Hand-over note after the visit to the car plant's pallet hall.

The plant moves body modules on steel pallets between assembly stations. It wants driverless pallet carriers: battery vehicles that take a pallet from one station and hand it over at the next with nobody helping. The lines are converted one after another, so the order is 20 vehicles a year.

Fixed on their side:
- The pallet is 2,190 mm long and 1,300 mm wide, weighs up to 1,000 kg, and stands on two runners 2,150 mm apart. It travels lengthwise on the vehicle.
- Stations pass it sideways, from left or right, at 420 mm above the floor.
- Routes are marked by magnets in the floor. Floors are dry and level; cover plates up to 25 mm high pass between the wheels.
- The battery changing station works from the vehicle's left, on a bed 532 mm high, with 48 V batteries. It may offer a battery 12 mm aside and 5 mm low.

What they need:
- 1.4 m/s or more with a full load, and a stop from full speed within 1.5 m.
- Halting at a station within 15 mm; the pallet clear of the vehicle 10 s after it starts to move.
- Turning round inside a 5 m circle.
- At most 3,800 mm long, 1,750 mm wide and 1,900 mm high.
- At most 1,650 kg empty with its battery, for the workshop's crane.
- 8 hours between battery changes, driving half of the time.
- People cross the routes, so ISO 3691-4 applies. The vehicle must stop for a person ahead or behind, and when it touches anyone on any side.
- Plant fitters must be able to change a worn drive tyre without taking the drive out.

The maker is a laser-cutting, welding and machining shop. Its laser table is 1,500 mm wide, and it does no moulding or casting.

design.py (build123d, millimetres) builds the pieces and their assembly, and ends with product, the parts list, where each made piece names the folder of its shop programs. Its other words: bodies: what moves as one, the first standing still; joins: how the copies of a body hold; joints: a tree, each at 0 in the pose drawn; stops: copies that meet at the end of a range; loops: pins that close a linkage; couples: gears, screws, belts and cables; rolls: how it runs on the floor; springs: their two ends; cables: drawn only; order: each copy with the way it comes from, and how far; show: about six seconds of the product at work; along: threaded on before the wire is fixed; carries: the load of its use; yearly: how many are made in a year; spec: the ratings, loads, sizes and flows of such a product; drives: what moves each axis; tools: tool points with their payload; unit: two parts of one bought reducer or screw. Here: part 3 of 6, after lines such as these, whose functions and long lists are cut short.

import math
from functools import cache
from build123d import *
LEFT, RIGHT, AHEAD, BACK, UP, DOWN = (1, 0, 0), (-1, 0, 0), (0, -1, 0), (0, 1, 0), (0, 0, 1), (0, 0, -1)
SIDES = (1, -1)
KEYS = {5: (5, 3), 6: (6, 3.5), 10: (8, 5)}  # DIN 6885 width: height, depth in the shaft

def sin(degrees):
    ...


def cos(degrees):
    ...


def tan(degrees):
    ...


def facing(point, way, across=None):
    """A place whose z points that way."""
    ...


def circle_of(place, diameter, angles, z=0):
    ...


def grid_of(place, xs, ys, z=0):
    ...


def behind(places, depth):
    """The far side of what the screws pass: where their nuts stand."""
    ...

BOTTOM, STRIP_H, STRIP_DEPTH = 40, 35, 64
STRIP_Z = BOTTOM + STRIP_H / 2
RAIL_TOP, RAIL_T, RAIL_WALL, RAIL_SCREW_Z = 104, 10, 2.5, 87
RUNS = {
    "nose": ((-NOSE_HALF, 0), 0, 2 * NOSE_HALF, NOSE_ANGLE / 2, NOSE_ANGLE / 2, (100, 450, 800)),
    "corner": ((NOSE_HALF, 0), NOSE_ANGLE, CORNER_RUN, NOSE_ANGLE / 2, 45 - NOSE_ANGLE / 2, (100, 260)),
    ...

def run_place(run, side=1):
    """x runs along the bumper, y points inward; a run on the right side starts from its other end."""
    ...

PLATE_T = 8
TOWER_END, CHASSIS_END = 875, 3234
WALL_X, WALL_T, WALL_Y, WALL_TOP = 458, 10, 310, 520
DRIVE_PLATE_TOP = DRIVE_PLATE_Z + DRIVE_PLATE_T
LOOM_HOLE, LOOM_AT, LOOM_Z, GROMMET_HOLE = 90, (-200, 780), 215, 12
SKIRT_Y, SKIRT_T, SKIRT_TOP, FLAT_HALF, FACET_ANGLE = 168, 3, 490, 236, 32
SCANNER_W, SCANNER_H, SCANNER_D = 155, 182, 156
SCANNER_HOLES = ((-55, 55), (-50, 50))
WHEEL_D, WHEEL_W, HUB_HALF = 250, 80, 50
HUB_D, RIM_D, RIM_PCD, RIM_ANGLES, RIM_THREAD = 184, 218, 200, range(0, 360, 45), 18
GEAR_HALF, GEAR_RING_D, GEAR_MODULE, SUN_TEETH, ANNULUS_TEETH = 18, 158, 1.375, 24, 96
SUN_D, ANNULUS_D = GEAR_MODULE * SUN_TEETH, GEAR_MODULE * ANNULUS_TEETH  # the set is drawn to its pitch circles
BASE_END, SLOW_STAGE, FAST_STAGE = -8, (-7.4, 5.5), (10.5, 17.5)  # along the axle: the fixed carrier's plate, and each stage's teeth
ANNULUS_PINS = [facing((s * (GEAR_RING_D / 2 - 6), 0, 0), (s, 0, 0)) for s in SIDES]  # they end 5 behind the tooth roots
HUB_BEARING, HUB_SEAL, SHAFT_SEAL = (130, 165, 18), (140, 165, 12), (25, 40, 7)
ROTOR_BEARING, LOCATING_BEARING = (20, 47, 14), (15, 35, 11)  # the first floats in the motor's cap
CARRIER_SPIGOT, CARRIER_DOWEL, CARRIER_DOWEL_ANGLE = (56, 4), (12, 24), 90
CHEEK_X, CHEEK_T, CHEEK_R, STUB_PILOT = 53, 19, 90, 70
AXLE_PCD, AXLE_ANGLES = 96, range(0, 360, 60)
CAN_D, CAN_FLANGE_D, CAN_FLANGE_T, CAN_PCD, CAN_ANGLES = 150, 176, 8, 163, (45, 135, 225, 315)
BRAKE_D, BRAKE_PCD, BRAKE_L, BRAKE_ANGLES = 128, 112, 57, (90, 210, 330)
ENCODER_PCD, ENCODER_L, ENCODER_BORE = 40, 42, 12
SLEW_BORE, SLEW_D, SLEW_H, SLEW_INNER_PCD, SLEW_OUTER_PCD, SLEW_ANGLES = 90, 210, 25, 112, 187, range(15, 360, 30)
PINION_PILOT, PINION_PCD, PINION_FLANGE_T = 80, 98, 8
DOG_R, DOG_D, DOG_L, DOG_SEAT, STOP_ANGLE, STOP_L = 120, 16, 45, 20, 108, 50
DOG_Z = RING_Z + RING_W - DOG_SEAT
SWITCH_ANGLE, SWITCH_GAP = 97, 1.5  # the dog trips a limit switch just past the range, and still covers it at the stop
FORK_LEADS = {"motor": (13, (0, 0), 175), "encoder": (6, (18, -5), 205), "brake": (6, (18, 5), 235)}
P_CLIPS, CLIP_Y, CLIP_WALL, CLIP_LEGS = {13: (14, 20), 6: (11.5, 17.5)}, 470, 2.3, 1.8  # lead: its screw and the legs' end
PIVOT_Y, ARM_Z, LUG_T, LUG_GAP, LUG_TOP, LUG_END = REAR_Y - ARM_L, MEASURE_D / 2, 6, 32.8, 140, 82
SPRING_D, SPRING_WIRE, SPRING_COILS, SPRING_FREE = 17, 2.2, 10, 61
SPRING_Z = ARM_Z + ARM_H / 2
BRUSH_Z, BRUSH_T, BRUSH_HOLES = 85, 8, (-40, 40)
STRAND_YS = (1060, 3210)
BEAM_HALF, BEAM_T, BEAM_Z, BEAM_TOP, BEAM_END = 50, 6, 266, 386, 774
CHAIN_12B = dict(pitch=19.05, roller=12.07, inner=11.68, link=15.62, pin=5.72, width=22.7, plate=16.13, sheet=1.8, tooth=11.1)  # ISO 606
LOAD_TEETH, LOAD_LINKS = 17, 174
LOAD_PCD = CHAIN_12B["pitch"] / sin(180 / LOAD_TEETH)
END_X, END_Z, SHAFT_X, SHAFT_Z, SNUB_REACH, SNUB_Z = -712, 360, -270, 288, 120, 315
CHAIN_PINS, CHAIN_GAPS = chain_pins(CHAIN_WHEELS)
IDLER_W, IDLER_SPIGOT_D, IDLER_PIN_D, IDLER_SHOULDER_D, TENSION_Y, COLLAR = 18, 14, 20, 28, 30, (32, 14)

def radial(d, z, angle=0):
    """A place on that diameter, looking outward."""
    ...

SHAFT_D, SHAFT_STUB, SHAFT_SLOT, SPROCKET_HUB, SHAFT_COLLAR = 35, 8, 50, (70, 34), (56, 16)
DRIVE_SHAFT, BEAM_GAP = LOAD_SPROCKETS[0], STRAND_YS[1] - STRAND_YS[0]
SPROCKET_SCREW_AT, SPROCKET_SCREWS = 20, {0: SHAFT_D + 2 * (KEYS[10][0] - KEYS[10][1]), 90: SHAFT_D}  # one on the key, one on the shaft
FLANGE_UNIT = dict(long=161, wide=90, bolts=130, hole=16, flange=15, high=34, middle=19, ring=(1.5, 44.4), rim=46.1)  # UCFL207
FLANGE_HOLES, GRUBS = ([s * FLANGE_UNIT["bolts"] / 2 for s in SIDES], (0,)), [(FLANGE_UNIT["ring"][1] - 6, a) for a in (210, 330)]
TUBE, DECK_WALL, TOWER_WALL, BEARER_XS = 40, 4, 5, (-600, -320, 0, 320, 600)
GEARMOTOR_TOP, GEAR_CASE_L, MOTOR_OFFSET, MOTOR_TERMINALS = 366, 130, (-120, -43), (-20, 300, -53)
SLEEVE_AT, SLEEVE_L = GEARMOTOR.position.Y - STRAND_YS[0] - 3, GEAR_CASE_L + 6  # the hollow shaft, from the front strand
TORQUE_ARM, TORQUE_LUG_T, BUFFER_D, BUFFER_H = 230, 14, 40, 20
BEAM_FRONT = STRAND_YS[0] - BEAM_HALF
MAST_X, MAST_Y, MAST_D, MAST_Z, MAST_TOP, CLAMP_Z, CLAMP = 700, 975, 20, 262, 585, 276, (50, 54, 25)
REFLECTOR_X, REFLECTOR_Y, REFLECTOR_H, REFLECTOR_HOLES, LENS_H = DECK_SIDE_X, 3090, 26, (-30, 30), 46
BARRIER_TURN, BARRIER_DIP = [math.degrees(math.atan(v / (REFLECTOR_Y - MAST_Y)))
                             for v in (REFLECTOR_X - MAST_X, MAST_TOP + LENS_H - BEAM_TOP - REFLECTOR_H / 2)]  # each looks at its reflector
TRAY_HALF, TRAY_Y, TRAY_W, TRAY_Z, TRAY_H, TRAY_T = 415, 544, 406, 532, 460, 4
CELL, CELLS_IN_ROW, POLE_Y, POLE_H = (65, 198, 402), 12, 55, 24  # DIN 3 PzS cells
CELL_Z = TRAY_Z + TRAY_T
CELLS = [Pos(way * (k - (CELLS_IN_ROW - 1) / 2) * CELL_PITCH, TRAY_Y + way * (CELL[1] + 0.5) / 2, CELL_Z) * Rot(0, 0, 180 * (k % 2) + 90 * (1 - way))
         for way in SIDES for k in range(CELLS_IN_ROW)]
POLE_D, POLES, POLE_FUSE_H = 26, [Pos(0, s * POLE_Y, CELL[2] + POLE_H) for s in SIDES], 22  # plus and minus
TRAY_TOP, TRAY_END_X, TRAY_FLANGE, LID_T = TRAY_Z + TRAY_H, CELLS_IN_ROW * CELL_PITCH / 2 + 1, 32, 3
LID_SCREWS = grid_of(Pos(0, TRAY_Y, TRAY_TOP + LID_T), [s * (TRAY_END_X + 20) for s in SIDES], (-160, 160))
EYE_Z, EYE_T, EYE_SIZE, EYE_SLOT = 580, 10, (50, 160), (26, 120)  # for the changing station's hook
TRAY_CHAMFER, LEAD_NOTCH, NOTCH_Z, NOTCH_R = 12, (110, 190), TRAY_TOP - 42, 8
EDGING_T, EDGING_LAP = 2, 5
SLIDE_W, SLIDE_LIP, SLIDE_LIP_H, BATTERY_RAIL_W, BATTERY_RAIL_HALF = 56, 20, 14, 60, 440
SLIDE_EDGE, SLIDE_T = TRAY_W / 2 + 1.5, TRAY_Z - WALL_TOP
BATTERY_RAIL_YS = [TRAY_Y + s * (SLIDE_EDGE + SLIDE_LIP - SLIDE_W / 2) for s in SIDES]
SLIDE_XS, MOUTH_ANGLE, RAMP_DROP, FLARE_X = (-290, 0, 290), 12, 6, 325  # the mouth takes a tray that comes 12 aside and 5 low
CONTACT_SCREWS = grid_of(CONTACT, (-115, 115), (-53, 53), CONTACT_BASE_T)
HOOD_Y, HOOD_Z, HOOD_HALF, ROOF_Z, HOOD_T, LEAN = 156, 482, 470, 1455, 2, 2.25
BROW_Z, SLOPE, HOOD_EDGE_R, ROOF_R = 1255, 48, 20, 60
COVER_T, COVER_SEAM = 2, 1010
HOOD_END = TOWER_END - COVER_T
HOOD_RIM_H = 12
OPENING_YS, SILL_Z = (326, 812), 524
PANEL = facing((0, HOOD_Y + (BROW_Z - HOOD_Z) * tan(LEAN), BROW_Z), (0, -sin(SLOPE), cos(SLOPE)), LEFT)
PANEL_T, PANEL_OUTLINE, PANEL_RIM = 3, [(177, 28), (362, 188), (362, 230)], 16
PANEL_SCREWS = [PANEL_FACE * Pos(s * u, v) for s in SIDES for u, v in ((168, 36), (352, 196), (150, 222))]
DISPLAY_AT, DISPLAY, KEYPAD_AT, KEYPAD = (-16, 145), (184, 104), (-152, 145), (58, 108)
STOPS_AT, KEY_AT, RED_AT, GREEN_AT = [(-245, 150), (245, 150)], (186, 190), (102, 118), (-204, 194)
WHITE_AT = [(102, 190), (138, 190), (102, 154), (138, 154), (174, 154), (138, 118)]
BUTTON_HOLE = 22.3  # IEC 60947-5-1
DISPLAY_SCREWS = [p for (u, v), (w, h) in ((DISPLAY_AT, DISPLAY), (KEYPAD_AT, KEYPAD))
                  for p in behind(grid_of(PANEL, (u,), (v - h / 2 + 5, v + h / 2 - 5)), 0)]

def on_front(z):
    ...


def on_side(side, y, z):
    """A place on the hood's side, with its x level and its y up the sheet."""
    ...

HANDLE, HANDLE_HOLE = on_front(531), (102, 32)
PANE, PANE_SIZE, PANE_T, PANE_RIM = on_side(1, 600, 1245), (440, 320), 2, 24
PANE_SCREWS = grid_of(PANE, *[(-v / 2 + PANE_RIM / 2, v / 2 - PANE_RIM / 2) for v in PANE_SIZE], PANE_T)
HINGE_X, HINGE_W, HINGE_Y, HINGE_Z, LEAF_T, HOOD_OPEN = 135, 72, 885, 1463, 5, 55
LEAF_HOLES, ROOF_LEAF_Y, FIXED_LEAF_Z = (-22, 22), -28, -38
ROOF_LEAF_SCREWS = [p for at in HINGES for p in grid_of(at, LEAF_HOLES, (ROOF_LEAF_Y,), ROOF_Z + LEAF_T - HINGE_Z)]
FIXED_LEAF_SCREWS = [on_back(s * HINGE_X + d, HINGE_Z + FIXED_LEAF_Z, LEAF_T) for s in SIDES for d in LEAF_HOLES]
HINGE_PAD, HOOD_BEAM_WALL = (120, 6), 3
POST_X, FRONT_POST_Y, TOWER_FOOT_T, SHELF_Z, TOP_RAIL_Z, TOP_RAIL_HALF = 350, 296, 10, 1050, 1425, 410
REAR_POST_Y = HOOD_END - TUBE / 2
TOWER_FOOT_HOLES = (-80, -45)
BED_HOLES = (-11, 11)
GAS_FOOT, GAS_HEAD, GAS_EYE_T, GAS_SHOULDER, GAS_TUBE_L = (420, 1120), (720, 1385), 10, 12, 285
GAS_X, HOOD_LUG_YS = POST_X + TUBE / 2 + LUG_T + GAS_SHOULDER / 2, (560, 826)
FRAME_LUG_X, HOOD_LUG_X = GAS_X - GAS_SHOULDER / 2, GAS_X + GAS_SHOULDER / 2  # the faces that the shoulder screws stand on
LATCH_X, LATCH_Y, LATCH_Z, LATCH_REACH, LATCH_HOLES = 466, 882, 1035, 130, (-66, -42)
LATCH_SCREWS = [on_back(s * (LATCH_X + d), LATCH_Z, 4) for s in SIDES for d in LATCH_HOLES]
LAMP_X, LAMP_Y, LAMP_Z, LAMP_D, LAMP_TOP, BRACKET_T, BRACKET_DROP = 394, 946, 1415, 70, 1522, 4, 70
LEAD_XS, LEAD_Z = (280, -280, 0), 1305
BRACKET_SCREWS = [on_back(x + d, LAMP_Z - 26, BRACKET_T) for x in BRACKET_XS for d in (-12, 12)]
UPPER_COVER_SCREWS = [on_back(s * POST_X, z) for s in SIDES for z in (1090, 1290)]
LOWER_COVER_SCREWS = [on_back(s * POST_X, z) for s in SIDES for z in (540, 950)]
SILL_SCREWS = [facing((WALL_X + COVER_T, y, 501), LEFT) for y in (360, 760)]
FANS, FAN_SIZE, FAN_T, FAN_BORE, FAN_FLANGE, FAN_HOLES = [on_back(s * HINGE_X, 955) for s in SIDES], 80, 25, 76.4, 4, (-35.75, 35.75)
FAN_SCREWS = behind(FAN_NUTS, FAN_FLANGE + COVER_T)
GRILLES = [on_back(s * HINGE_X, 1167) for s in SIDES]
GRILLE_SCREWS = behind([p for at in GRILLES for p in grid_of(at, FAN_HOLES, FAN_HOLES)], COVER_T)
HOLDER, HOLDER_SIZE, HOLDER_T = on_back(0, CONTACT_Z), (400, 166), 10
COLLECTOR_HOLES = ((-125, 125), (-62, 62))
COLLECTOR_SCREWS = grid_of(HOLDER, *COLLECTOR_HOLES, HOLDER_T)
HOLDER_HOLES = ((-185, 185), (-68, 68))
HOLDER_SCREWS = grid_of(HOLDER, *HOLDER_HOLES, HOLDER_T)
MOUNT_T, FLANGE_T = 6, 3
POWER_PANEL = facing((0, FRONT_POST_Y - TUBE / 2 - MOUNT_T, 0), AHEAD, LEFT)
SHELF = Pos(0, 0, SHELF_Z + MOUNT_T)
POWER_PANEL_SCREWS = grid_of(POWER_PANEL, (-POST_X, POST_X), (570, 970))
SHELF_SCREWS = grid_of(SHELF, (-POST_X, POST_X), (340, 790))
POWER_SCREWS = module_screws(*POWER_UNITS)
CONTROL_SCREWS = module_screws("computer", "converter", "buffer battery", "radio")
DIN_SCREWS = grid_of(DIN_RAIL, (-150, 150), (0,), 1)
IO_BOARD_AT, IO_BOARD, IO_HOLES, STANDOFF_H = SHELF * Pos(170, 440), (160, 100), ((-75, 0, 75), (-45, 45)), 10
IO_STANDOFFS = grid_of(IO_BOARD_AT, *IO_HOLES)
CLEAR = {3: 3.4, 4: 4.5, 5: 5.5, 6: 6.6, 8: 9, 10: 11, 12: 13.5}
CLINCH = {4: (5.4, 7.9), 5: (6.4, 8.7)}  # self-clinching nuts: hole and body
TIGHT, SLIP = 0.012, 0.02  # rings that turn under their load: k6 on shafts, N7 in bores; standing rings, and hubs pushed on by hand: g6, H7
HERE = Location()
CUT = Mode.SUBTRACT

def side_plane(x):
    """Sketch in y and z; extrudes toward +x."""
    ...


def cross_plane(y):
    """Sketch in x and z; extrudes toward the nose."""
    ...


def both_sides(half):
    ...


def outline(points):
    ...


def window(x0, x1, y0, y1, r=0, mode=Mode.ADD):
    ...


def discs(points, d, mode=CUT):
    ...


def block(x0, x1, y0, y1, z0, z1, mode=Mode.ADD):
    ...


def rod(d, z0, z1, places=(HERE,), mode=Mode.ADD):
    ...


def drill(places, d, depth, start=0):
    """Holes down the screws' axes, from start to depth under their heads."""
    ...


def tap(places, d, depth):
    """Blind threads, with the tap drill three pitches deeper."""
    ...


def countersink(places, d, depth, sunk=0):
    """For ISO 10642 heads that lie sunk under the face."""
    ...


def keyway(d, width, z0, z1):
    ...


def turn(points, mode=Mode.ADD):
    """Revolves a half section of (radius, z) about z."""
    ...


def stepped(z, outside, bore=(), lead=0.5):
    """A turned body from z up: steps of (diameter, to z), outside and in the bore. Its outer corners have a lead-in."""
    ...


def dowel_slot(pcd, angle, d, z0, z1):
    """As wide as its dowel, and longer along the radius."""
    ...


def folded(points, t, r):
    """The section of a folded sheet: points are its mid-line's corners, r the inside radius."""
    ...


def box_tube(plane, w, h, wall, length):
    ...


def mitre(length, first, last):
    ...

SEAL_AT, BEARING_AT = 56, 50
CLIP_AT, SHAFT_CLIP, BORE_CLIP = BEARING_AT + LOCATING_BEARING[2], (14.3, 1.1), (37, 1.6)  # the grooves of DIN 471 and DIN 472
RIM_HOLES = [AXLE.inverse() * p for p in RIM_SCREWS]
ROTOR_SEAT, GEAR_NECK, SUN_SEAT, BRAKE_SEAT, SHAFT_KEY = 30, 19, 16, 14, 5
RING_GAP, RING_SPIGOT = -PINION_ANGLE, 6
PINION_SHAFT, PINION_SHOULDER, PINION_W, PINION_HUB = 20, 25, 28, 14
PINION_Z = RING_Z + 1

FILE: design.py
def make_drive_shaft():
    """Stock keyed shafting; its one keyway keeps both chains in step."""
    with BuildPart() as shaft:
        stepped(-SHAFT_STUB, [(SHAFT_D, BEAM_GAP + SHAFT_STUB)], lead=1)
        block(SHAFT_D / 2 - KEYS[10][1], SHAFT_D, -5, 5, -SHAFT_STUB, BEAM_GAP + SHAFT_STUB, CUT)
    return shaft.part


def make_fixed_idler_pin():
    """Its screw clamps idler and sleeve against the outer plate; its thick end floats in the inner one."""
    start = 1 - BEAM_HALF
    with BuildPart() as pin:
        stepped(start, [(IDLER_SPIGOT_D, start + BEAM_T), (IDLER_PIN_D - SLIP, IDLER_W / 2), (IDLER_SHOULDER_D, BEAM_HALF + 10)])
        tap(behind([Pos(0, 0, start)], 0), 10, 24)
    return pin.part


def make_idler_sleeve():
    with BuildPart() as sleeve:
        stepped(BEAM_T - BEAM_HALF, [(IDLER_SHOULDER_D, -IDLER_W / 2)], [(IDLER_PIN_D + 0.5, -IDLER_W / 2)], 0.3)
    return sleeve.part


def make_idler_pin():
    with BuildPart() as pin:
        stepped(-BEAM_HALF, [(IDLER_PIN_D - SLIP, BEAM_HALF)])
        drill([facing((0, IDLER_PIN_D / 2, s * TENSION_Y), BACK) for s in SIDES], 8, IDLER_PIN_D)
    return pin.part


def make_mast_clamp():
    w, deep, high = CLAMP
    with BuildPart() as clamp:
        block(-w / 2, w / 2, -deep, 0, 0, high)
        drill([Pos(0, MAST_Y - BEAM_FRONT, high)], MAST_D + 0.5, high)
        drill([facing((x, -deep, high / 2), AHEAD) for x in (-17, 17)], CLEAR[6], deep)
        drill([facing((0, -deep, high / 2), AHEAD)], 6, deep + MAST_Y - BEAM_FRONT)
    return clamp.part


def make_mast():
    with BuildPart() as mast:
        rod(MAST_D, MAST_Z, MAST_TOP)
        tap([Pos(0, 0, MAST_TOP)], 6, 14)
    return mast.part


# ================================================================ battery tray
def make_tray_floor():
    with BuildPart() as floor:
        with BuildSketch(Plane.XY.offset(TRAY_Z)) as plan:
            window(-TRAY_HALF, TRAY_HALF, TRAY_Y - TRAY_W / 2, TRAY_Y + TRAY_W / 2)
            chamfer(plan.vertices(), TRAY_CHAMFER)
        extrude(amount=TRAY_T)
    return floor.part


def lead_notch(wider, mode=Mode.ADD):
    """The way of the end leads, open at the top."""
    left, right = LEAD_NOTCH
    window(left - wider, right + wider, NOTCH_Z - wider, TRAY_TOP + 20, NOTCH_R + wider, mode)


def make_tray_side():
    with BuildPart() as side:
        with BuildSketch(cross_plane(TRAY_Y + TRAY_W / 2)):
            window(TRAY_CHAMFER - TRAY_HALF, TRAY_HALF - TRAY_CHAMFER, CELL_Z, TRAY_TOP)
            lead_notch(0, CUT)
            discs([(s * 340, TRAY_TOP - 28) for s in SIDES], 25)  # lifting eyes
        extrude(amount=TRAY_T)
        drill(CONTACT_SCREWS, 4, 14)
    return side.part


def make_notch_edging():
    """Keeps the end leads off the steel."""
    wall = TRAY_Y + TRAY_W / 2
    with BuildPart() as edging:
        with BuildSketch(cross_plane(wall + EDGING_T)):
            lead_notch(EDGING_LAP)
            lead_notch(-EDGING_T, CUT)
        extrude(amount=TRAY_T + 2 * EDGING_T)
        with BuildSketch(cross_plane(wall)):
            lead_notch(EDGING_LAP + 1)
            lead_notch(0, CUT)
        extrude(amount=TRAY_T, mode=CUT)
        split(bisect_by=Plane.XY.offset(TRAY_TOP), keep=Keep.BOTTOM)
    return edging.part


def make_tray_end():
    """A closed wall, whose flange carries the lid."""
    x, z = TRAY_END_X + TRAY_T / 2, TRAY_TOP - TRAY_T / 2
    with BuildPart() as end:
        with BuildSketch(cross_plane(TRAY_Y)):
            folded([(x, CELL_Z), (x, z), (TRAY_END_X + TRAY_FLANGE, z)], TRAY_T, 4)
        extrude(amount=TRAY_W / 2 - TRAY_T, both=True)
        drill(LID_SCREWS, 5, LID_T + TRAY_T)
    return end.part


def make_tray_eye():
    """The station's hook drops into it, outside the wall and 350 below the poles."""
    x, (reach, wide), (slot, long) = TRAY_END_X + TRAY_T, EYE_SIZE, EYE_SLOT
    with BuildPart() as eye:
        with BuildSketch(Plane.XY.offset(EYE_Z)) as plan:
            window(x, x + reach, TRAY_Y - wide / 2, TRAY_Y + wide / 2)
            fillet(plan.vertices().group_by(Axis.X)[-1], 12)
            with Locations((x + reach / 2, TRAY_Y)):
                RectangleRounded(slot, long, 8, mode=CUT)
        extrude(amount=EYE_T)
    return eye.part


def make_battery_lid():
    """Insulates the poles from above; a slot over each filler cap lets the gas out."""
    with BuildPart() as lid:
        with BuildSketch(Plane.XY.offset(TRAY_TOP)):
            with Locations((0, TRAY_Y)):
                RectangleRounded(2 * (TRAY_END_X + TRAY_FLANGE), TRAY_W, 6)
            with Locations(*[(cell.position.X, cell.position.Y) for cell in CELLS]):
                RectangleRounded(6, 60, 2, mode=CUT)
        extrude(amount=LID_T)
        drill(LID_SCREWS, CLEAR[5], LID_T)
    return lid.part


LIP_FACE, SLIDE_TOP = SLIDE_W / 2 - SLIDE_LIP, SLIDE_T + SLIDE_LIP_H


def slide_section():
    half = SLIDE_W / 2
    return [(-half, 0), (half, 0), (half, SLIDE_TOP), (LIP_FACE, SLIDE_TOP), (LIP_FACE, SLIDE_T), (-half, SLIDE_T)]


def ramp_line(side):
    """In x and z, from the slide's end up through its lip."""
    low = SLIDE_T - RAMP_DROP
    return [(side * BATTERY_RAIL_HALF, low), (side * (BATTERY_RAIL_HALF - (SLIDE_TOP - low) / tan(MOUTH_ANGLE)), SLIDE_TOP)]


def flare_line(side):
    """In x and y, from the lip's face out through its back."""
    return [(side * FLARE_X, LIP_FACE), (side * (FLARE_X + SLIDE_LIP / tan(MOUTH_ANGLE)), SLIDE_W / 2)]


def make_battery_slide():
    """Both ends are ramped and flared, so the one piece serves either side."""
    with BuildPart() as slide:
        with BuildSketch(side_plane(-BATTERY_RAIL_HALF)):
            outline(slide_section())
        extrude(amount=2 * BATTERY_RAIL_HALF)
        with BuildSketch(Plane.XZ):
            for s in SIDES:
                outline([*ramp_line(s), (s * BATTERY_RAIL_HALF, SLIDE_TOP)])
        extrude(amount=SLIDE_W, both=True, mode=CUT)
        with BuildSketch(Plane.XY.offset(SLIDE_T)):
            for s in SIDES:
                outline([*flare_line(s), (flare_line(s)[1][0], LIP_FACE)])
        extrude(amount=SLIDE_LIP_H, mode=CUT)
        countersink([Pos(x, 0, SLIDE_T - 1) for x in SLIDE_XS], 5, SLIDE_T, 1)
    return slide.part


# ================================================================ tower frame and mounting plates
POST_FOOT = DRIVE_PLATE_TOP + TOWER_FOOT_T


def make_tower_foot():
    with BuildPart() as foot:
        with BuildSketch(Plane.XY.offset(DRIVE_PLATE_TOP)):
            window(POST_X - 100, POST_X + 26, -TUBE / 2, TUBE / 2, 2)
            discs([(POST_X + d, 0) for d in TOWER_FOOT_HOLES], CLEAR[10])
        extrude(amount=TOWER_FOOT_T)
    return foot.part


def make_front_post():
    with BuildPart() as post:
        box_tube(Plane.XY.offset(POST_FOOT), TUBE, TUBE, TOWER_WALL, SHELF_Z - TUBE - POST_FOOT)
        drill([Pos(-POST_X, -FRONT_POST_Y, 0) * p for p in POWER_PANEL_SCREWS], 5, MOUNT_T + TOWER_WALL)
    return post.part


def make_rear_post():
    with BuildPart() as post:
        box_tube(Plane.XY.offset(POST_FOOT), TUBE, TUBE, TOWER_WALL, TOP_RAIL_Z - TUBE / 2 - POST_FOOT)
        drill([Pos(-POST_X, -REAR_POST_Y, 0) * p for p in UPPER_COVER_SCREWS + LOWER_COVER_SCREWS], 5, COVER_T + TOWER_WALL)
    return post.part


def make_shelf_rail():
    end = REAR_POST_Y - TUBE / 2
    with BuildPart() as rail:
        box_tube(cross_plane(end).shift_origin((0, end, SHELF_Z - TUBE / 2)), TUBE, TUBE, TOWER_WALL, REAR_POST_Y - FRONT_POST_Y)
        drill([Pos(-POST_X, 0, 0) * p for p in SHELF_SCREWS], 5, MOUNT_T + TOWER_WALL)
    return rail.part


def make_sill_rail():
    with BuildPart() as rail:
        box_tube(cross_plane(REAR_POST_Y - TUBE / 2), TUBE, TUBE, TOWER_WALL, REAR_POST_Y - FRONT_POST_Y - TUBE)
        drill([Pos(0, y + d, TUBE / 2) for y in BATTERY_RAIL_YS for d in BED_HOLES], 6, TOWER_WALL)
    return rail.part


def make_battery_rail():
    """Both rails and the stop are one bed, which unscrews to free the steering motor under it."""
    with BuildPart() as tube:
        box_tube(side_plane(-BATTERY_RAIL_HALF), BATTERY_RAIL_W, TUBE, TOWER_WALL, 2 * BATTERY_RAIL_HALF)
        drill([Pos(x, 0, TUBE / 2) for x in SLIDE_XS], 5, TOWER_WALL)
        screws = grid_of(HERE, (-POST_X, POST_X), BED_HOLES, TUBE / 2)
        drill(screws, 12, TOWER_WALL)  # way of the screws' heads
        drill(screws, CLEAR[6], TUBE)
    return tube.part


def make_battery_stop():
    with BuildPart() as stop:
        with BuildSketch(side_plane(-TRAY_HALF - PLATE_T)):
            window(BATTERY_RAIL_YS[1] + BATTERY_RAIL_W / 2, BATTERY_RAIL_YS[0] - BATTERY_RAIL_W / 2, WALL_TOP - TUBE, WALL_TOP + 30)
        extrude(amount=PLATE_T)
    return stop.part


def make_front_tie():
    with BuildPart() as tie:
        box_tube(side_plane(TUBE / 2 - POST_X), TUBE, TUBE, TOWER_WALL, 2 * POST_X - TUBE)
    return tie.part

def make_top_rail():
    with BuildPart() as rail:
        box_tube(side_plane(-TOP_RAIL_HALF), TUBE, TUBE, TOWER_WALL, 2 * TOP_RAIL_HALF)
        drill([Pos(0, -REAR_POST_Y, -TOP_RAIL_Z) * p for p in FIXED_LEAF_SCREWS], 5, LEAF_T + COVER_T + TOWER_WALL)
    return rail.part


def make_frame_lug():
    with BuildPart() as lug:
        with BuildSketch(side_plane(-LUG_T / 2)):
            discs([GAS_FOOT], 32, Mode.ADD)
            window(GAS_FOOT[0] - 16, GAS_FOOT[0] + 16, GAS_FOOT[1], SHELF_Z - TUBE + 2 * TOWER_WALL)
        extrude(amount=LUG_T)
        drill([facing((LUG_T / 2, *GAS_FOOT), LEFT)], 6, LUG_T)
    return lug.part


HOOD_BEAM_Y, HOOD_BEAM_Z = HOOD_LUG_YS[1] - TUBE / 2, ROOF_Z - HOOD_T - HINGE_PAD[1] - TUBE / 2


def make_hood_beam():
    """From lug to lug under the hinges' pads, so that the roof's sheet carries none of the springs' force."""
    with BuildPart() as beam:
        box_tube(side_plane(-HOOD_LUG_X), TUBE, TUBE, HOOD_BEAM_WALL, 2 * HOOD_LUG_X)
    return beam.part


def make_hinge_pad():
    wide, t = HINGE_PAD
    with BuildPart() as pad:
        with BuildSketch(Plane.XY.offset(ROOF_Z - HOOD_T)):
            window(-wide / 2, wide / 2, HOOD_BEAM_Y - TUBE / 2, HOOD_END - 2, 3)
        extrude(amount=-t)
        drill(grid_of(HERE, LEAF_HOLES, (HINGE_Y + ROOF_LEAF_Y,), ROOF_Z), 5, HOOD_T + t)
    return pad.part


def make_hood_lug():
    """A long gusset, which takes the gas spring's force to the hood's beam."""
    (y, z), roof, (front, back) = GAS_HEAD, ROOF_Z - HOOD_T, HOOD_LUG_YS
    with BuildPart() as lug:
        with BuildSketch(side_plane(-LUG_T / 2)):
            outline([(front, roof), (front, roof - 10), (y - 8, z - 14), (y + 8, z - 14), (back, HOOD_BEAM_Z - TUBE / 2 - 4), (back, roof)])
        extrude(amount=LUG_T)
        drill([facing((LUG_T / 2, y, z), LEFT)], 6, LUG_T)
    return lug.part


def make_power_panel():
    with BuildPart() as panel:
        with BuildSketch(Plane(POWER_PANEL)):
            window(-POST_X - 15, POST_X + 15, 550, 1005, 4)
        extrude(amount=-MOUNT_T)
        drill(POWER_PANEL_SCREWS, CLEAR[5], MOUNT_T)
        drill(POWER_SCREWS, 5, FLANGE_T + MOUNT_T)
    return panel.part


def make_shelf():
    with BuildPart() as shelf:
        with BuildSketch(Plane(SHELF)):
            window(-POST_X - 18, POST_X + 18, FRONT_POST_Y - TUBE / 2, REAR_POST_Y - TUBE / 2 - 3, 4)
        extrude(amount=-MOUNT_T)
        drill(SHELF_SCREWS, CLEAR[5], MOUNT_T)
        drill(CONTROL_SCREWS + DIN_SCREWS, 5, FLANGE_T + MOUNT_T)
        drill(IO_STANDOFFS, 3, MOUNT_T)
    return shelf.part


# ================================================================ rear covers
def hood_half_width(z):
    return HOOD_HALF - (z - HOOD_Z) * tan(LEAN)


def make_upper_cover():
    with BuildPart() as cover:
        with BuildSketch(cross_plane(TOWER_END)) as face:
            outline(both_sides([(hood_half_width(z), z) for z in (COVER_SEAM, ROOF_Z)]))
            fillet(face.vertices().group_by(Axis.Y)[-1], HOOD_EDGE_R)
            discs([(x, LEAD_Z) for x in LEAD_XS], GROMMET_HOLE)  # leads of lamps and antenna
        extrude(amount=COVER_T)
        drill(UPPER_COVER_SCREWS + FIXED_LEAF_SCREWS + BRACKET_SCREWS, CLEAR[5], 8)
        drill(LATCH_SCREWS, CLINCH[5][0], 8)
        drill(GRILLES, FAN_BORE, COVER_T)
        drill(GRILLE_SCREWS, CLEAR[4], COVER_T)
    return cover.part


def make_lower_cover():
    """Its flange frames the battery's opening."""
    top, x, y = COVER_SEAM - 2, WALL_X + COVER_T / 2, TOWER_END - COVER_T / 2
    with BuildPart() as cover:
        with BuildSketch(Plane.XY.offset(HOOD_Z)):
            folded([(-HOOD_HALF, y), (x, y), (x, OPENING_YS[0] + 4)], COVER_T, 2)
        extrude(amount=top - HOOD_Z, dir=UP)
        with BuildSketch(cross_plane(TOWER_END)):
            outline([(-HOOD_HALF, HOOD_Z), (-hood_half_width(top), top), (-HOOD_HALF, top)])
        extrude(amount=COVER_T, mode=CUT)
        with BuildSketch(side_plane(WALL_X)):
            window(0, OPENING_YS[1], SILL_Z, top + 20, 6)
        extrude(amount=COVER_T, mode=CUT)
        drill(FANS, FAN_BORE, COVER_T)
        drill(FAN_SCREWS, CLEAR[4], COVER_T)
        drill(LOWER_COVER_SCREWS + SILL_SCREWS, CLEAR[5], COVER_T)
        drill(COLLECTOR_SCREWS, CLEAR[8], 14)
        drill(HOLDER_SCREWS, CLEAR[5], 14)
    return cover.part


def make_contact_holder():
    with BuildPart() as holder:
        with BuildSketch():
            RectangleRounded(*HOLDER_SIZE, 5)
        extrude(amount=HOLDER_T)
        drill(grid_of(HERE, *COLLECTOR_HOLES, HOLDER_T), CLEAR[8], HOLDER_T)
        drill(grid_of(HERE, *HOLDER_HOLES, HOLDER_T), CLEAR[5], HOLDER_T)
    return holder.part


def make_lamp_bracket():
    y, z = TOWER_END + BRACKET_T / 2, LAMP_Z - BRACKET_T / 2
    with BuildPart() as bracket:
        with BuildSketch(side_plane(0)):
            folded([(y, LAMP_Z - BRACKET_DROP), (y, z), (LAMP_Y + 30, z)], BRACKET_T, 4)
        extrude(amount=25, both=True)
        drill([Pos(0, LAMP_Y, LAMP_Z)], BUTTON_HOLE, BRACKET_T)
        drill(BRACKET_SCREWS, CLEAR[5], BRACKET_T)
    return bracket.part


# ================================================================ hood
# Five sheets whose rolled edges meet; the upright creases are ground welds
def hood_planes():
    """The inner faces of the sheets."""
    corners = {s: Plane((s * FLAT_HALF, HOOD_Y, HOOD_Z), z_dir=(s * sin(FACET_ANGLE) * cos(LEAN), -cos(FACET_ANGLE) * cos(LEAN), sin(LEAN)))
               for s in SIDES}
    outer = {"front": Plane(on_front(HOOD_Z)), "slope": Plane(PANEL), "roof": Plane.XY.offset(ROOF_Z), "left corner": corners[1],
             "right corner": corners[-1],
             "left side": Plane(on_side(1, 0, HOOD_Z)), "right side": Plane(on_side(-1, 0, HOOD_Z))}
    return {name: plane.offset(-HOOD_T) for name, plane in outer.items()}


HOOD_EDGES = [("front", "slope", HOOD_EDGE_R), ("slope", "roof", ROOF_R), ("left corner", "slope", HOOD_EDGE_R),
              ("right corner", "slope", HOOD_EDGE_R),
              ("left side", "roof", HOOD_EDGE_R), ("right side", "roof", HOOD_EDGE_R)]


@cache
def hood_room():
    """The room inside the hood: what lies behind all of its rounded edges."""
    planes = hood_planes()
    with BuildPart() as room:
        block(-500, 500, 100, HOOD_END, HOOD_Z, 1500)
        for first, second, r in HOOD_EDGES:
            a, b = planes[first], planes[second]
            edge, angle = a.intersect(b), a.z_dir.get_angle(b.z_dir)
            middle = edge.position + edge.direction * (Vector(0, 500, 1300) - edge.position).dot(edge.direction)
            with BuildSketch(Plane(middle, x_dir=a.z_dir, z_dir=a.z_dir.cross(b.z_dir))) as wedge:
                outline([(0, 0), (-3000 * sin(angle), 3000 * cos(angle)), (-4000, -3000), (0, -3000)])
                fillet(wedge.vertices().sort_by_distance((0, 0))[0], r - HOOD_T)
            extrude(amount=2000, both=True, mode=Mode.INTERSECT)
    return room.part


def hood_sheet(*names):
    """Thickens those faces of the room, each with the rounded edge that follows it."""
    planes, faces = hood_planes(), []
    for face in hood_room().faces():
        n = face.normal_at()
        if face.geom_type == GeomType.PLANE:
            owner = [name for name, plane in planes.items() if n.dot(plane.z_dir) > 0.9999]
        else:
            owner = [a for a, b, _ in HOOD_EDGES if abs(face.axis_of_rotation.direction.dot(planes[a].z_dir.cross(planes[b].z_dir).normalized())) > 0.9999
                     and abs(n.get_angle(planes[a].z_dir) + n.get_angle(planes[b].z_dir) - planes[a].z_dir.get_angle(planes[b].z_dir)) < 0.1]
        if owner and owner[0] in names:
            faces.append(face)
    for face in faces:
        add(Solid.extrude(face, face.normal_at() * HOOD_T) if face.geom_type == GeomType.PLANE else Solid.thicken(face, HOOD_T))


def make_hood_crown():
    with BuildPart() as crown:
        hood_sheet("front", "slope", "roof")
        with BuildSketch(Plane(PANEL)):
            outline(both_sides(PANEL_OUTLINE))
            offset(amount=-PANEL_RIM, kind=Kind.INTERSECTION)
        extrude(amount=4, both=True, mode=CUT)
        with BuildSketch(Plane(HANDLE)):
            RectangleRounded(*HANDLE_HOLE, 2)
        extrude(amount=4, both=True, mode=CUT)
        drill(PANEL_SCREWS, CLINCH[4][0], 8)
        drill(ROOF_LEAF_SCREWS, CLEAR[5], 8)
    return crown.part


def make_hood_left_corner():
    with BuildPart() as corner:
        hood_sheet("left corner")
    return corner.part


def make_hood_right_corner():
    with BuildPart() as corner:
        hood_sheet("left corner")
        mirror(about=Plane.YZ, mode=Mode.REPLACE)
    return corner.part


def make_hood_left_side():
    with BuildPart() as side:
        hood_sheet("left side")
        with BuildSketch(Plane(on_side(1, OPENING_YS[0], COVER_SEAM))):
            window(0, 700, -700, 0, 6)  # the battery's opening
        extrude(amount=4, both=True, mode=CUT)
        with BuildSketch(Plane(PANE)):
            RectangleRounded(PANE_SIZE[0] - 2 * PANE_RIM, PANE_SIZE[1] - 2 * PANE_RIM, 10)
        extrude(amount=4, both=True, mode=CUT)
        drill(PANE_SCREWS, CLINCH[4][0], 6)
    return side.part


def make_hood_right_side():
    with BuildPart() as side:
        hood_sheet("right side")
    return side.part


def make_hood_rim():
    """Stiffens the hood's lower edge, from the battery's opening round to the right rear."""
    x, y = HOOD_HALF + HOOD_T / 2, HOOD_Y - HOOD_T / 2
    corner = FLAT_HALF + HOOD_T / 2 * tan(FACET_ANGLE / 2)
    shoulder = y + (x - corner) * tan(FACET_ANGLE)
    with BuildPart() as rim:
        with BuildSketch(Plane.XY.offset(HOOD_Z)):
            folded([(-x, HOOD_END - 2), (-x, shoulder), (-corner, y), (corner, y), (x, shoulder), (x, OPENING_YS[0])], HOOD_T, 2)
        extrude(amount=HOOD_RIM_H, dir=UP)
    return rim.part


def make_side_pane():
    with BuildPart() as pane:
        with BuildSketch(Plane(PANE)):
            RectangleRounded(*PANE_SIZE, 10)
        extrude(amount=PANE_T)
        drill(PANE_SCREWS, CLEAR[4], PANE_T)
    return pane.part


def make_latch_keeper():
    with BuildPart() as keeper:
        with BuildSketch(Plane.XY.offset(-3)):
            window(hood_half_width(LATCH_Z - 3) - LATCH_X, -4, -LATCH_REACH, 22 - LATCH_REACH)
        extrude(amount=6)
    return keeper.part


def make_operator_panel():
    with BuildPart() as panel:
        with BuildSketch() as face:
            outline(both_sides(PANEL_OUTLINE))
            fillet(face.vertices(), 4)
            discs([*STOPS_AT, KEY_AT, RED_AT, GREEN_AT, *WHITE_AT], BUTTON_HOLE)
            for (u, v), (w, h) in ((DISPLAY_AT, DISPLAY), (KEYPAD_AT, KEYPAD)):
                window(u - w / 2 + 6, u + w / 2 - 6, v - h / 2 + 12, v + h / 2 - 12, 2, CUT)
        extrude(amount=PANEL_T)
        drill([PANEL.inverse() * p for p in PANEL_SCREWS], CLEAR[4], PANEL_T)
        drill([PANEL.inverse() * p for p in DISPLAY_SCREWS], CLEAR[3], PANEL_T)
    return panel.part


def make_arm_spring():
    with BuildPart() as spring:
        rod(SPRING_D, 0, LUG_TOP - SPRING_Z)
        rod(SPRING_D - 2 * SPRING_WIRE, 0, LUG_TOP - SPRING_Z, mode=CUT)
    return spring.part


# ================================================================ standard parts
SOCKET_KEY = {3: 2.5, 4: 3, 5: 4, 6: 5, 8: 6, 10: 8, 12: 10}
CAP_HEAD = {3: 5.5, 4: 7, 5: 8.5, 6: 10, 8: 13, 10: 16, 12: 18}
BUTTON_HEAD = {3: (5.7, 2), 4: (7.6, 2.5), 5: (9.5, 3), 6: (10.5, 4), 8: (14, 5)}
HEX = {4: (7, 3.2), 5: (8, 4.7), 8: (13, 6.8), 12: (18, 10.8)}


def hexagon(across, z0, z1, mode=Mode.ADD):
    with BuildSketch(Plane.XY.offset(z0)) as section:
        RegularPolygon(across / 2, 6, major_radius=False)
    extrude(section.sketch, z1 - z0, mode=mode)


def make_screw(standard, d, length):
    r = d / 2
    shank = [(0, -length), (r - 0.4, -length), (r, 0.4 - length)]
    with BuildPart() as screw:
        if standard == "ISO4762":
            turn([*shank, (r, 0), (CAP_HEAD[d] / 2, 0), (CAP_HEAD[d] / 2, 0.9 * d), (CAP_HEAD[d] / 2 - 0.1 * d, d), (0, d)])
            hexagon(SOCKET_KEY[d], 0.45 * d, d, CUT)
        elif standard == "ISO7380":
            head, key = BUTTON_HEAD[d]
            turn([*shank, (r, 0), (head / 2, 0), (head / 2, 0.08 * d), (0.38 * head, 0.38 * d), (0.62 * key, 0.55 * d), (0, 0.55 * d)])
            hexagon(key, 0.2 * d, d, CUT)
        elif standard == "ISO10642":
            turn([*shank, (r, -0.62 * d), (1.12 * d, 0), (0, 0)])
            hexagon(BUTTON_HEAD[d][1], -0.4 * d, 0, CUT)
        else:
            turn([*shank, (r, 0), (0, 0)])
            hexagon(r, -0.6 * d, 0, CUT)
    return screw.part


def make_nut(d):
    with BuildPart() as nut:
        hexagon(HEX[d][0], 0, HEX[d][1])
        rod(d, 0, HEX[d][1], mode=CUT)
    return nut.part


def make_lock_nut():
    """ISO 7040 M10, with its nylon insert."""
    with BuildPart() as nut:
        hexagon(16, 0, 8.4)
        rod(15, 8.4, 11.4)
        rod(10, 0, 11.4, mode=CUT)
    return nut.part


def round_part(z, outside, bore=(), lead=0.4):
    with BuildPart() as part:
        stepped(z, outside, bore, lead)
    return part.part


def make_clinch_nut(d):
    return round_part(-0.9, [(CLINCH[d][0], 0), (CLINCH[d][1], 2)], [(d, 2)], 0.1)


def make_grommet(t, hole=GROMMET_HOLE):
    """In a wall from z = -t to 0."""
    return round_part(-t - 1.5, [(hole + 2, -t), (hole, 0), (hole + 5, 2)], [(hole - 7, 2)], 0.6)


def make_key(width, length):
    """A DIN 6885 key as it lies on the +x side, its foot at x = 0, from z = 0."""
    with BuildPart() as key:
        with BuildSketch(Plane.YZ):
            with Locations((0, length / 2)):
                SlotOverall(length, width, rotation=90)
        extrude(amount=KEYS[width][0])
    return key.part


def key_place(shaft, d, width, z):
    return shaft * Pos(d / 2 - KEYS[width][1], 0, z)


def make_circlip(groove, outer, lug):
    """DIN 471, as it lies in its groove."""
    r = groove / 2
    with BuildPart() as clip:
        with BuildSketch():
            Circle(outer / 2)
            window(-4.2, 4.2, 0, r + lug, 1)
            Circle(r, mode=CUT)
            window(-0.8, 0.8, 0, r + 2 * lug, mode=CUT)
            discs([(s * 2.4, r + lug / 2 - 0.1) for s in SIDES], 1.7)
        extrude(amount=1)
    return clip.part


def make_bore_circlip():
    """DIN 472, as it lies in its groove."""
    r = BORE_CLIP[0] / 2
    with BuildPart() as clip:
        with BuildSketch():
            Circle(r)
            Circle(r - 3.4, mode=CUT)
            window(-8, 8, r - 6, r - 2.5, 1)
            window(-3, 3, 0, 2 * r, mode=CUT)
            discs([(s * 5.5, r - 3.7) for s in SIDES], 2.5)
        extrude(amount=1.5)
    return clip.part


def make_wave_washer(bore, outer, t, high):
    """Three waves, at their working height."""
    wave = (high - t) / 2
    rims = [Edge.make_spline([(d / 2 * cos(a), d / 2 * sin(a), wave + wave * cos(3 * a)) for a in range(0, 360, 10)], periodic=True)
            for d in (bore, outer)]
    with BuildPart() as washer:
        extrude(Face.make_surface_from_curves(*rims), t, dir=UP)
    return washer.part


def make_p_clip(d):
    """Band and rubber liner as one; the lead runs along y"""
    (screw, end), r = P_CLIPS[d], d / 2 + CLIP_WALL
    with BuildPart() as clip:
        with BuildSketch(Plane.XZ):
            discs([(0, r)], 2 * r, Mode.ADD)
            window(0, end, 0, CLIP_LEGS)
            discs([(0, r)], d)
        extrude(amount=6, both=True)
        drill([Pos(screw, 0, CLIP_LEGS)], 5.3, CLIP_LEGS)
    return clip.part


def make_lead_bush():
    """Grips the three leads in the slewing bearing's bore, so that they twist only above it."""
    with BuildPart() as bush:
        stepped(RING_SPIGOT, [(SLEW_BORE, SLEW_H)], lead=1)
        for d, place, _ in FORK_LEADS.values():
            rod(d, 0, SLEW_H, [Pos(*place)], CUT)
    return bush.part


def make_set_collar(bore, size, screw):
    d, wide = size
    with BuildPart() as collar:
        stepped(0, [(d, wide)], [(bore, wide)])
        drill([radial(d, wide / 2)], screw, d / 2)
    return collar.part


def make_standoff():
    with BuildPart() as standoff:
        hexagon(5.5, 0, STANDOFF_H)
        rod(3, -6, 0)
        rod(3, 3, STANDOFF_H, mode=CUT)
    return standoff.part


def make_shoulder_screw():
    with BuildPart() as screw:
        stepped(-11, [(6, 0), (7.98, 12), (13, 17.5)], lead=0.3)
        hexagon(4, 14, 18, CUT)
    return screw.part


def make_inner_ring(size):
    d, outer, wide = size
    return round_part(0, [(d + 0.32 * (outer - d), wide)], [(d, wide)], 0.3)


def make_outer_ring(size):
    """With its balls and seals."""
    d, outer, wide = size
    land = outer - 0.32 * (outer - d)
    return round_part(0, [(outer, wide)], [(land, 0.5), (d + 0.32 * (outer - d) + 0.1, wide - 0.5), (land, wide)], 0.2)


def make_floating_ring(inner):
    """The rotor's bearing; only its balls, which run in the inner ring's race, hold the outer ring along the shaft."""
    d, outer, wide = ROTOR_BEARING
    r, race = (d + 0.32 * (outer - d)) / 2 + 0.05 * (not inner), 1.5
    with BuildPart() as ring:
        add(make_inner_ring(ROTOR_BEARING) if inner else make_outer_ring(ROTOR_BEARING))
        turn([(r + 1, wide / 2 - race - 1), (r - race, wide / 2), (r + 1, wide / 2 + race + 1)], CUT if inner else Mode.ADD)
    return ring.part


def make_lip_seal(size):
    d, outer, wide = size
    with BuildPart() as seal:
        turn([(outer / 2, 0), (outer / 2, wide), (d / 2 + 1, wide), (d / 2, 0.3 * wide), (d / 2 + 1, 0.1 * wide), (d / 2 + 2.5, 0.3 * wide),
              (d / 2 + 2.5, wide - 2), (outer / 2 - 2, wide - 2), (outer / 2 - 2, 0)])
    return seal.part


def make_tyre(d, rim, wide, glue=0):
    edge, bore = wide / 16, rim / 2 + glue
    with BuildPart() as tyre:
        turn([(bore, -wide / 2), (d / 2 - edge, -wide / 2), (d / 2, edge - wide / 2), (d / 2, wide / 2 - edge), (d / 2 - edge, wide / 2),
              (bore, wide / 2)])
    return tyre.part


RIM_THREADS = [p * Pos(0, 0, WHEEL_W / 2 - HUB_HALF) for p in RIM_HOLES]


def make_drive_rim():
    with BuildPart() as rim:
        rod(RIM_D, -WHEEL_W / 2, WHEEL_W / 2)
        rod(HUB_D, -WHEEL_W / 2, WHEEL_W / 2, mode=CUT)
        chamfer(rim.edges().filter_by(GeomType.CIRCLE).group_by(SortBy.RADIUS)[0], 1.2)
        drill(RIM_THREADS, 6, RIM_THREAD)
    return rim.part


def make_contact_strip(run):
    """A hollow rubber profile with its switching chamber at the nose; its foot clips into the rail."""
    length, first, last = RUNS[run][2:5]
    half, neck = STRIP_H / 2, STRIP_DEPTH + RAIL_WALL
    with BuildPart() as strip:
        with BuildSketch(side_plane(0).shift_origin((0, 0, STRIP_Z))):
            discs([(half, 0)], STRIP_H, Mode.ADD)
            window(half, STRIP_DEPTH, -half, half)
            window(STRIP_DEPTH, neck, -9.5, 9.5)
            outline([(neck, -10.2), (neck + 4, -8), (neck + 4, 8), (neck, 10.2)])
            discs([(half, 0)], STRIP_H - 8)
            window(STRIP_H + 1, STRIP_DEPTH - 5, 4 - half, half - 4, mode=CUT)
        extrude(amount=length)
        mitre(length, first, last)
    return strip.part


def strip_place(run, side):
    """The strips of the right side are those of the left, turned over."""
    return run_place(run, side) * (HERE if side > 0 else Pos(RUNS[run][2], 0, 2 * STRIP_Z) * Rot(0, 180, 0))


# ================================================================ bought units of the drives
PLANET_D, PLANET_PCD = (ANNULUS_D - SUN_D) / 2 - 1, (ANNULUS_D + SUN_D) / 2


def make_sun_gear():
    """Its teeth lie at its inner end, with 4 of rim over the keyway; its hub reaches to the locating bearing."""
    with BuildPart() as sun:
        stepped(FAST_STAGE[0], [(SUN_D, FAST_STAGE[1]), (26, BEARING_AT)], [(SUN_SEAT, BEARING_AT)])
        keyway(SUN_SEAT, SHAFT_KEY, 0, BEARING_AT)
    return sun.part


def make_first_carrier():
    """The fast stage's planets on a disc, and the slow stage's sun behind it; it floats in its teeth, clear of the rotor shaft."""
    with BuildPart() as carrier:
        rod(SUN_D, SLOW_STAGE[0], SLOW_STAGE[1] + 0.5)
        rod(PLANET_PCD + 24, SLOW_STAGE[1] + 0.5, FAST_STAGE[0] - 0.5)
        rod(PLANET_D, FAST_STAGE[0] - 0.5, FAST_STAGE[1], circle_of(HERE, PLANET_PCD, (60, 180, 300)))
        rod(GEAR_NECK + 2, -GEAR_HALF, FAST_STAGE[0], mode=CUT)
    return carrier.part


def make_planet_carrier():
    """The slow stage's planets, on pins in a plate that is piloted, dowelled and screwed to the motor's stub axle; the screws end in the plate."""
    planets = circle_of(HERE, PLANET_PCD, (30, 150, 270))
    with BuildPart() as carrier:
        rod(ANNULUS_D - 4, -GEAR_HALF, BASE_END)
        stepped(-GEAR_HALF - CARRIER_SPIGOT[1], [(CARRIER_SPIGOT[0] - SLIP, BASE_END)])
        rod(SHAFT_SEAL[0] + 3, -CHEEK_X, BASE_END, mode=CUT)
        rod(8, -GEAR_HALF, BASE_END, circle_of(HERE, AXLE_PCD, AXLE_ANGLES), CUT)
        dowel_slot(AXLE_PCD, CARRIER_DOWEL_ANGLE, CARRIER_DOWEL[0], -GEAR_HALF, BASE_END)  # ordered so
        rod(16, BASE_END, SLOW_STAGE[0], planets)
        rod(PLANET_D, *SLOW_STAGE, planets)
    return carrier.part


def make_annulus():
    with BuildPart() as annulus:
        stepped(-FAST_STAGE[1], [(GEAR_RING_D - 0.04, FAST_STAGE[1])], [(ANNULUS_D, FAST_STAGE[1])])
        rod(8, 0, HUB_D, ANNULUS_PINS, CUT)
    return annulus.part


def make_brake_body():
    with BuildPart() as body:
        rod(BRAKE_D, 0, 9)
        rod(BRAKE_D, 18.2, BRAKE_L)
        rod(10, 0, 19, circle_of(HERE, BRAKE_PCD, BRAKE_ANGLES))
        rod(42, 0, BRAKE_L, mode=CUT)
        rod(6.4, 0, BRAKE_L, circle_of(HERE, BRAKE_PCD, BRAKE_ANGLES), CUT)
    return body.part


def make_brake_disc():
    with BuildPart() as disc:
        stepped(9.1, [(96, 18.1), (34, 29)], [(BRAKE_SEAT, 29)])
        keyway(BRAKE_SEAT, SHAFT_KEY, 0, 30)
    return disc.part


HUB_SCREW = facing((0, 10, 10), BACK)


def make_encoder():
    with BuildPart() as encoder:
        stepped(0, [(58, ENCODER_L)], [(20.2, 26), (0, ENCODER_L)], 1)
        rod(CLEAR[4], 0, ENCODER_L, circle_of(HERE, ENCODER_PCD, (0, 180)), CUT)
        drill([HUB_SCREW], 4, 1, -20)  # way of the key to the hub's set screw
    return encoder.part


def make_encoder_hub():
    with BuildPart() as hub:
        stepped(1, [(20, 25)], [(ENCODER_BORE, 25)])
        drill([HUB_SCREW], 3, 5)
    return hub.part


def make_cable_gland():
    with BuildPart() as gland:
        rod(20, -9, 0)
        hexagon(24, 0, 14)
        stepped(14, [(21, 22)], lead=2)
        rod(13.5, -9, 22, mode=CUT)
    return gland.part


def make_slewing_ring(inner):
    """Each ring is counterbored from the side that its screws come from."""
    mid, groove = 73.75, 7
    with BuildPart() as ring:
        way, edge = (-1, SLEW_BORE / 2) if inner else (1, SLEW_D / 2)
        r = mid + way * 0.1
        turn([(edge, 0), (r, 0), (r, SLEW_H / 2 - groove), (r + groove, SLEW_H / 2), (r, SLEW_H / 2 + groove), (r, SLEW_H), (edge, SLEW_H)])
        holes = circle_of(HERE, SLEW_INNER_PCD, SLEW_ANGLES, SLEW_H) if inner else behind(circle_of(HERE, SLEW_OUTER_PCD, SLEW_ANGLES), 0)
        drill(holes, CLEAR[8], SLEW_H)
        drill(holes, 14, 8.6)
    return ring.part


def pinion_flange(d, high):
    stepped(-6, [(PINION_PILOT - 0.1, 0), (112, PINION_FLANGE_T), (d, high)], [(PINION_SHOULDER + 0.1, 30), (0, high)], 1)
    drill(circle_of(Pos(0, 0, PINION_FLANGE_T), PINION_PCD, CAN_ANGLES), CLEAR[6], PINION_FLANGE_T)


def make_steering_motor():
    with BuildPart() as motor:
        pinion_flange(80, 122)
        with BuildSketch(side_plane(0).shift_origin((0, 0, 88))):
            RectangleRounded(57, 57, 6)
        extrude(amount=190)
    return motor.part


def make_angle_encoder():
    with BuildPart() as encoder:
        pinion_flange(58, 78)
    return encoder.part


SHAFT_THREAD = behind([Pos(0, 0, 0.5)], 0)


def make_pinion_shaft():
    """With its key, drawn from the pinion's underside; it ends short of that, so the washer clamps the pinion."""
    with BuildPart() as shaft:
        stepped(0.5, [(PINION_SHAFT, PINION_W + PINION_HUB), (PINION_SHOULDER, DRIVE_PLATE_TOP + 29.9 - PINION_Z)])
        block(0, PINION_SHAFT / 2 + 2.5, -3, 3, 3, 35)
        tap(SHAFT_THREAD, 8, 19)
    return shaft.part


def make_limit_switch():
    with BuildPart() as switch:
        stepped(DOG_Z + DOG_L + SWITCH_GAP - DRIVE_PLATE_TOP, [(12, 36)])
        hexagon(17, 0, 4)
    return switch.part


def make_gearmotor():
    """Hangs on the drive shaft; its lug lies between two rubber buffers."""
    (x, z), axle = MOTOR_OFFSET, facing((0, 0, 0), BACK)
    lug, middle = GEARMOTOR_TOP - BUFFER_H - SHAFT_Z, GEAR_CASE_L / 2
    axis, (box_x, box_y, box_z) = Pos(x, 0, z) * axle, MOTOR_TERMINALS
    with BuildPart() as motor:
        with BuildSketch(cross_plane(GEAR_CASE_L)):
            Circle(50)
            discs([MOTOR_OFFSET], 150, Mode.ADD)
            make_hull()
        extrude(amount=GEAR_CASE_L)
        for d, end in ((146, 230), (140, 365), (124, 413)):  # first stage, motor and brake
            rod(d, GEAR_CASE_L, end, [axis])
        block(x, box_x, box_y - 40, box_y + 40, box_z - 28, box_z + 28)  # terminal box
        block(-TORQUE_ARM - 24, x - 20, middle - 24, middle + 24, lug - TORQUE_LUG_T, lug)
        block(28 - TORQUE_ARM, x - 20, middle - 10, middle + 10, z, lug)
        rod(14, 0, lug, [Pos(-TORQUE_ARM, middle)], CUT)
        rod(50.2, 0, GEAR_CASE_L, [axle], CUT)
    return motor.part


def make_gearmotor_sleeve():
    with BuildPart() as sleeve:
        stepped(0, [(50, SLEEVE_L)], [(SHAFT_D + SLIP, SLEEVE_L)], 1)
        keyway(SHAFT_D, 10, 0, SLEEVE_L)
    return sleeve.part


def make_flange_bearing():
    """The housing with the insert's outer ring, which swivels in it by two degrees."""
    unit, holes = FLANGE_UNIT, [(x, 0) for x in FLANGE_HOLES[0]]
    with BuildPart() as housing:
        with BuildSketch():
            Circle(unit["wide"] / 2)
            discs(holes, unit["long"] - unit["bolts"], Mode.ADD)
            make_hull()
            discs(holes, unit["hole"])
        extrude(amount=unit["flange"])
        stepped(unit["flange"] - 2, [(unit["wide"] - 6, unit["high"])], lead=1.5)
        rod(unit["rim"] + 0.1, 0, unit["high"], mode=CUT)
        for z0, z1 in ((0, unit["middle"] - 10), (unit["middle"] + 10, unit["high"])):
            rod(66, z0, z1, mode=CUT)
        rod(7, 0, 10, [radial(unit["wide"] - 8, unit["middle"] + 5, 90)])  # grease nipple
    return housing.part


def make_flange_bearing_inner():
    start, end = FLANGE_UNIT["ring"]
    with BuildPart() as ring:
        stepped(start, [(FLANGE_UNIT["rim"], end)], [(SHAFT_D + SLIP, end)], 0.6)
        drill([radial(FLANGE_UNIT["rim"], *grub) for grub in GRUBS], 8, 10)
    return ring.part


def make_sprocket(bore):
    """ISO 606 teeth about z = 0, with a gap on +x."""
    pitch, roller, t, teeth = CHAIN_12B["pitch"], CHAIN_12B["roller"], CHAIN_12B["tooth"], LOAD_TEETH
    r, seat = LOAD_PCD / 2, 0.505 * roller + 0.05
    tip, lip = r + 0.3 * pitch, Vector(r - seat * cos(62), seat * sin(62))
    top = Vector(tip, 0).rotate(Axis.Z, 150 / teeth)
    with BuildPart() as sprocket:
        with BuildSketch(Plane.XY.offset(-t / 2)):
            with BuildLine():
                for k in range(teeth):
                    a, b, c, d, e = [p.rotate(Axis.Z, k * 360 / teeth)
                                     for p in (Vector(top.X, -top.Y), Vector(lip.X, -lip.Y), Vector(r - seat, 0), lip, top)]
                    Line(a, b)
                    ThreePointArc(b, c, d)
                    Polyline(d, e, a.rotate(Axis.Z, 360 / teeth))
            make_face()
        extrude(amount=t, dir=UP)
        rod(bore, -t, t, mode=CUT)
    return sprocket.part


def make_load_sprocket():
    hub, reach = SPROCKET_HUB
    with BuildPart() as sprocket:
        add(make_sprocket(SHAFT_D + SLIP))
        stepped(0, [(hub, reach)], [(SHAFT_D + SLIP, reach)], 1)
        keyway(SHAFT_D, 10, -reach, reach)
        drill([radial(hub, SPROCKET_SCREW_AT, a) for a in SPROCKET_SCREWS], 8, hub / 2 - 10)
    return sprocket.part

def chain_link(chain, inner):
    pitch = chain["pitch"]
    pins = [Pos(s * pitch / 2, 0) for s in SIDES]
    clear, wide = (chain["inner"], chain["link"]) if inner else (chain["link"] + 0.1, chain["link"] + 0.1 + 2 * chain["sheet"])
    with BuildPart() as link:
        with BuildSketch():
            SlotCenterToCenter(pitch, chain["plate"])
        extrude(amount=wide / 2, both=True)
        block(-2 * pitch, 2 * pitch, -pitch, pitch, -clear / 2, clear / 2, CUT)
        if inner:
            rod(chain["roller"], -clear / 2, clear / 2, pins)
            rod(chain["pin"] + 0.08, -wide, wide, pins, CUT)
        else:
            rod(chain["pin"], -chain["width"] / 2, chain["width"] / 2, pins)
    return link.part.solid()


def make_load_chain():
    pair = [chain_link(CHAIN_12B, inner) for inner in (True, False)]
    links = [Location((p + q) / 2, (0, 0, math.degrees(math.atan2(q.Y - p.Y, q.X - p.X))))
             for p, q in zip(CHAIN_PINS, CHAIN_PINS[1:] + CHAIN_PINS[:1])]
    return Part(Compound([pair[k % 2].moved(place) for k, place in enumerate(links)]).wrapped)


LOAD_CHAINS = [facing((0, y, 0), AHEAD, LEFT) for y in STRAND_YS]


# ================================================================ bought sensors, controls and fittings
def make_scanner():
    """z looks out from its mounting face."""
    half, top, nose = SCANNER_W / 2, SCANNER_H / 2, SCANNER_D - SCANNER_W / 2
    with BuildPart() as housing:
        with BuildSketch(Plane.XZ.offset(-top)) as plan:
            window(-half, half, 0, SCANNER_D)
            fillet(plan.vertices().group_by(Axis.Y)[-1], 24)
        extrude(amount=top - 2)
        block(-half, half, -top, top, 0, 40)
        block(-half, half, -top, 14 - top, 0, nose)
        rod(SCANNER_W, 0, 14, [facing((0, -top, nose), BACK)])
        block(-10, 40, top - 34, top - 16, SCANNER_D - 1, SCANNER_D, CUT)  # status lights
        drill(behind(grid_of(HERE, *SCANNER_HOLES), 0), 6, 14)
    return housing.part


def make_scanner_window():
    with BuildPart() as pane:
        with Locations(facing((0, 14 - SCANNER_H / 2, SCANNER_D - SCANNER_W / 2), BACK)):
            Cone(60, 75, SCANNER_H / 2 - 12, align=(Align.CENTER, Align.CENTER, Align.MIN))
        block(-80, 80, -100, 100, 0, 40, CUT)
    return pane.part


def make_flanged_sensor(flange, body, holes, hole, lens):
    with BuildPart() as sensor:
        with BuildSketch():
            RectangleRounded(*flange, 3)
            discs([(0, y) for y in holes], hole)
        extrude(amount=4)
        with BuildSketch():
            RectangleRounded(*body[:2], 3)
        extrude(amount=body[2])
        drill([lens], 0.6 * body[0], 1)
    return sensor.part


def make_light_barrier():
    head = Pos(0, -24, 3) * Rot(-BARRIER_DIP, 0, 0)
    with BuildPart() as barrier:
        block(-12, 12, -37, 11, 0, 6)
        with Locations(head):
            Box(24, 24, 60, align=(Align.CENTER, Align.CENTER, Align.MIN))
        drill([head * facing((0, 12, LENS_H - 2), BACK)], 16, 1)
        rod(CLEAR[6], 0, 6, mode=CUT)
    return barrier.part


def make_brush():
    with BuildPart() as brush:
        block(-62, 62, -45, 14, 0, BRUSH_T)
        for x in range(-55, 56, 10):
            block(x - 4.5, x + 4.5, 2 - BRUSH_Z, -45, 1, BRUSH_T - 1)
        drill(grid_of(HERE, BRUSH_HOLES, (0,), BRUSH_T), CLEAR[6], BRUSH_T)
    return brush.part


def make_earthing_strap():
    with BuildPart() as strap:
        with BuildSketch(Plane.YZ):
            folded([(14, 2), (3 - BRUSH_Z, 2), (3 - BRUSH_Z, 80)], 4, 30)
        extrude(amount=15, both=True)
        block(-15, 15, -14, 14, 0, BRUSH_T)
        rod(CLEAR[6], 0, BRUSH_T, mode=CUT)
    return strap.part


def make_cell():
    w, deep, high = CELL
    with BuildPart() as cell:
        block(-w / 2, w / 2, -deep / 2, deep / 2, 0, high)
        rod(POLE_D, -POLE_H, 0, POLES)
        drill(POLES, 10, 18)
        rod(36, high, high + 12)  # filler cap
    return cell.part
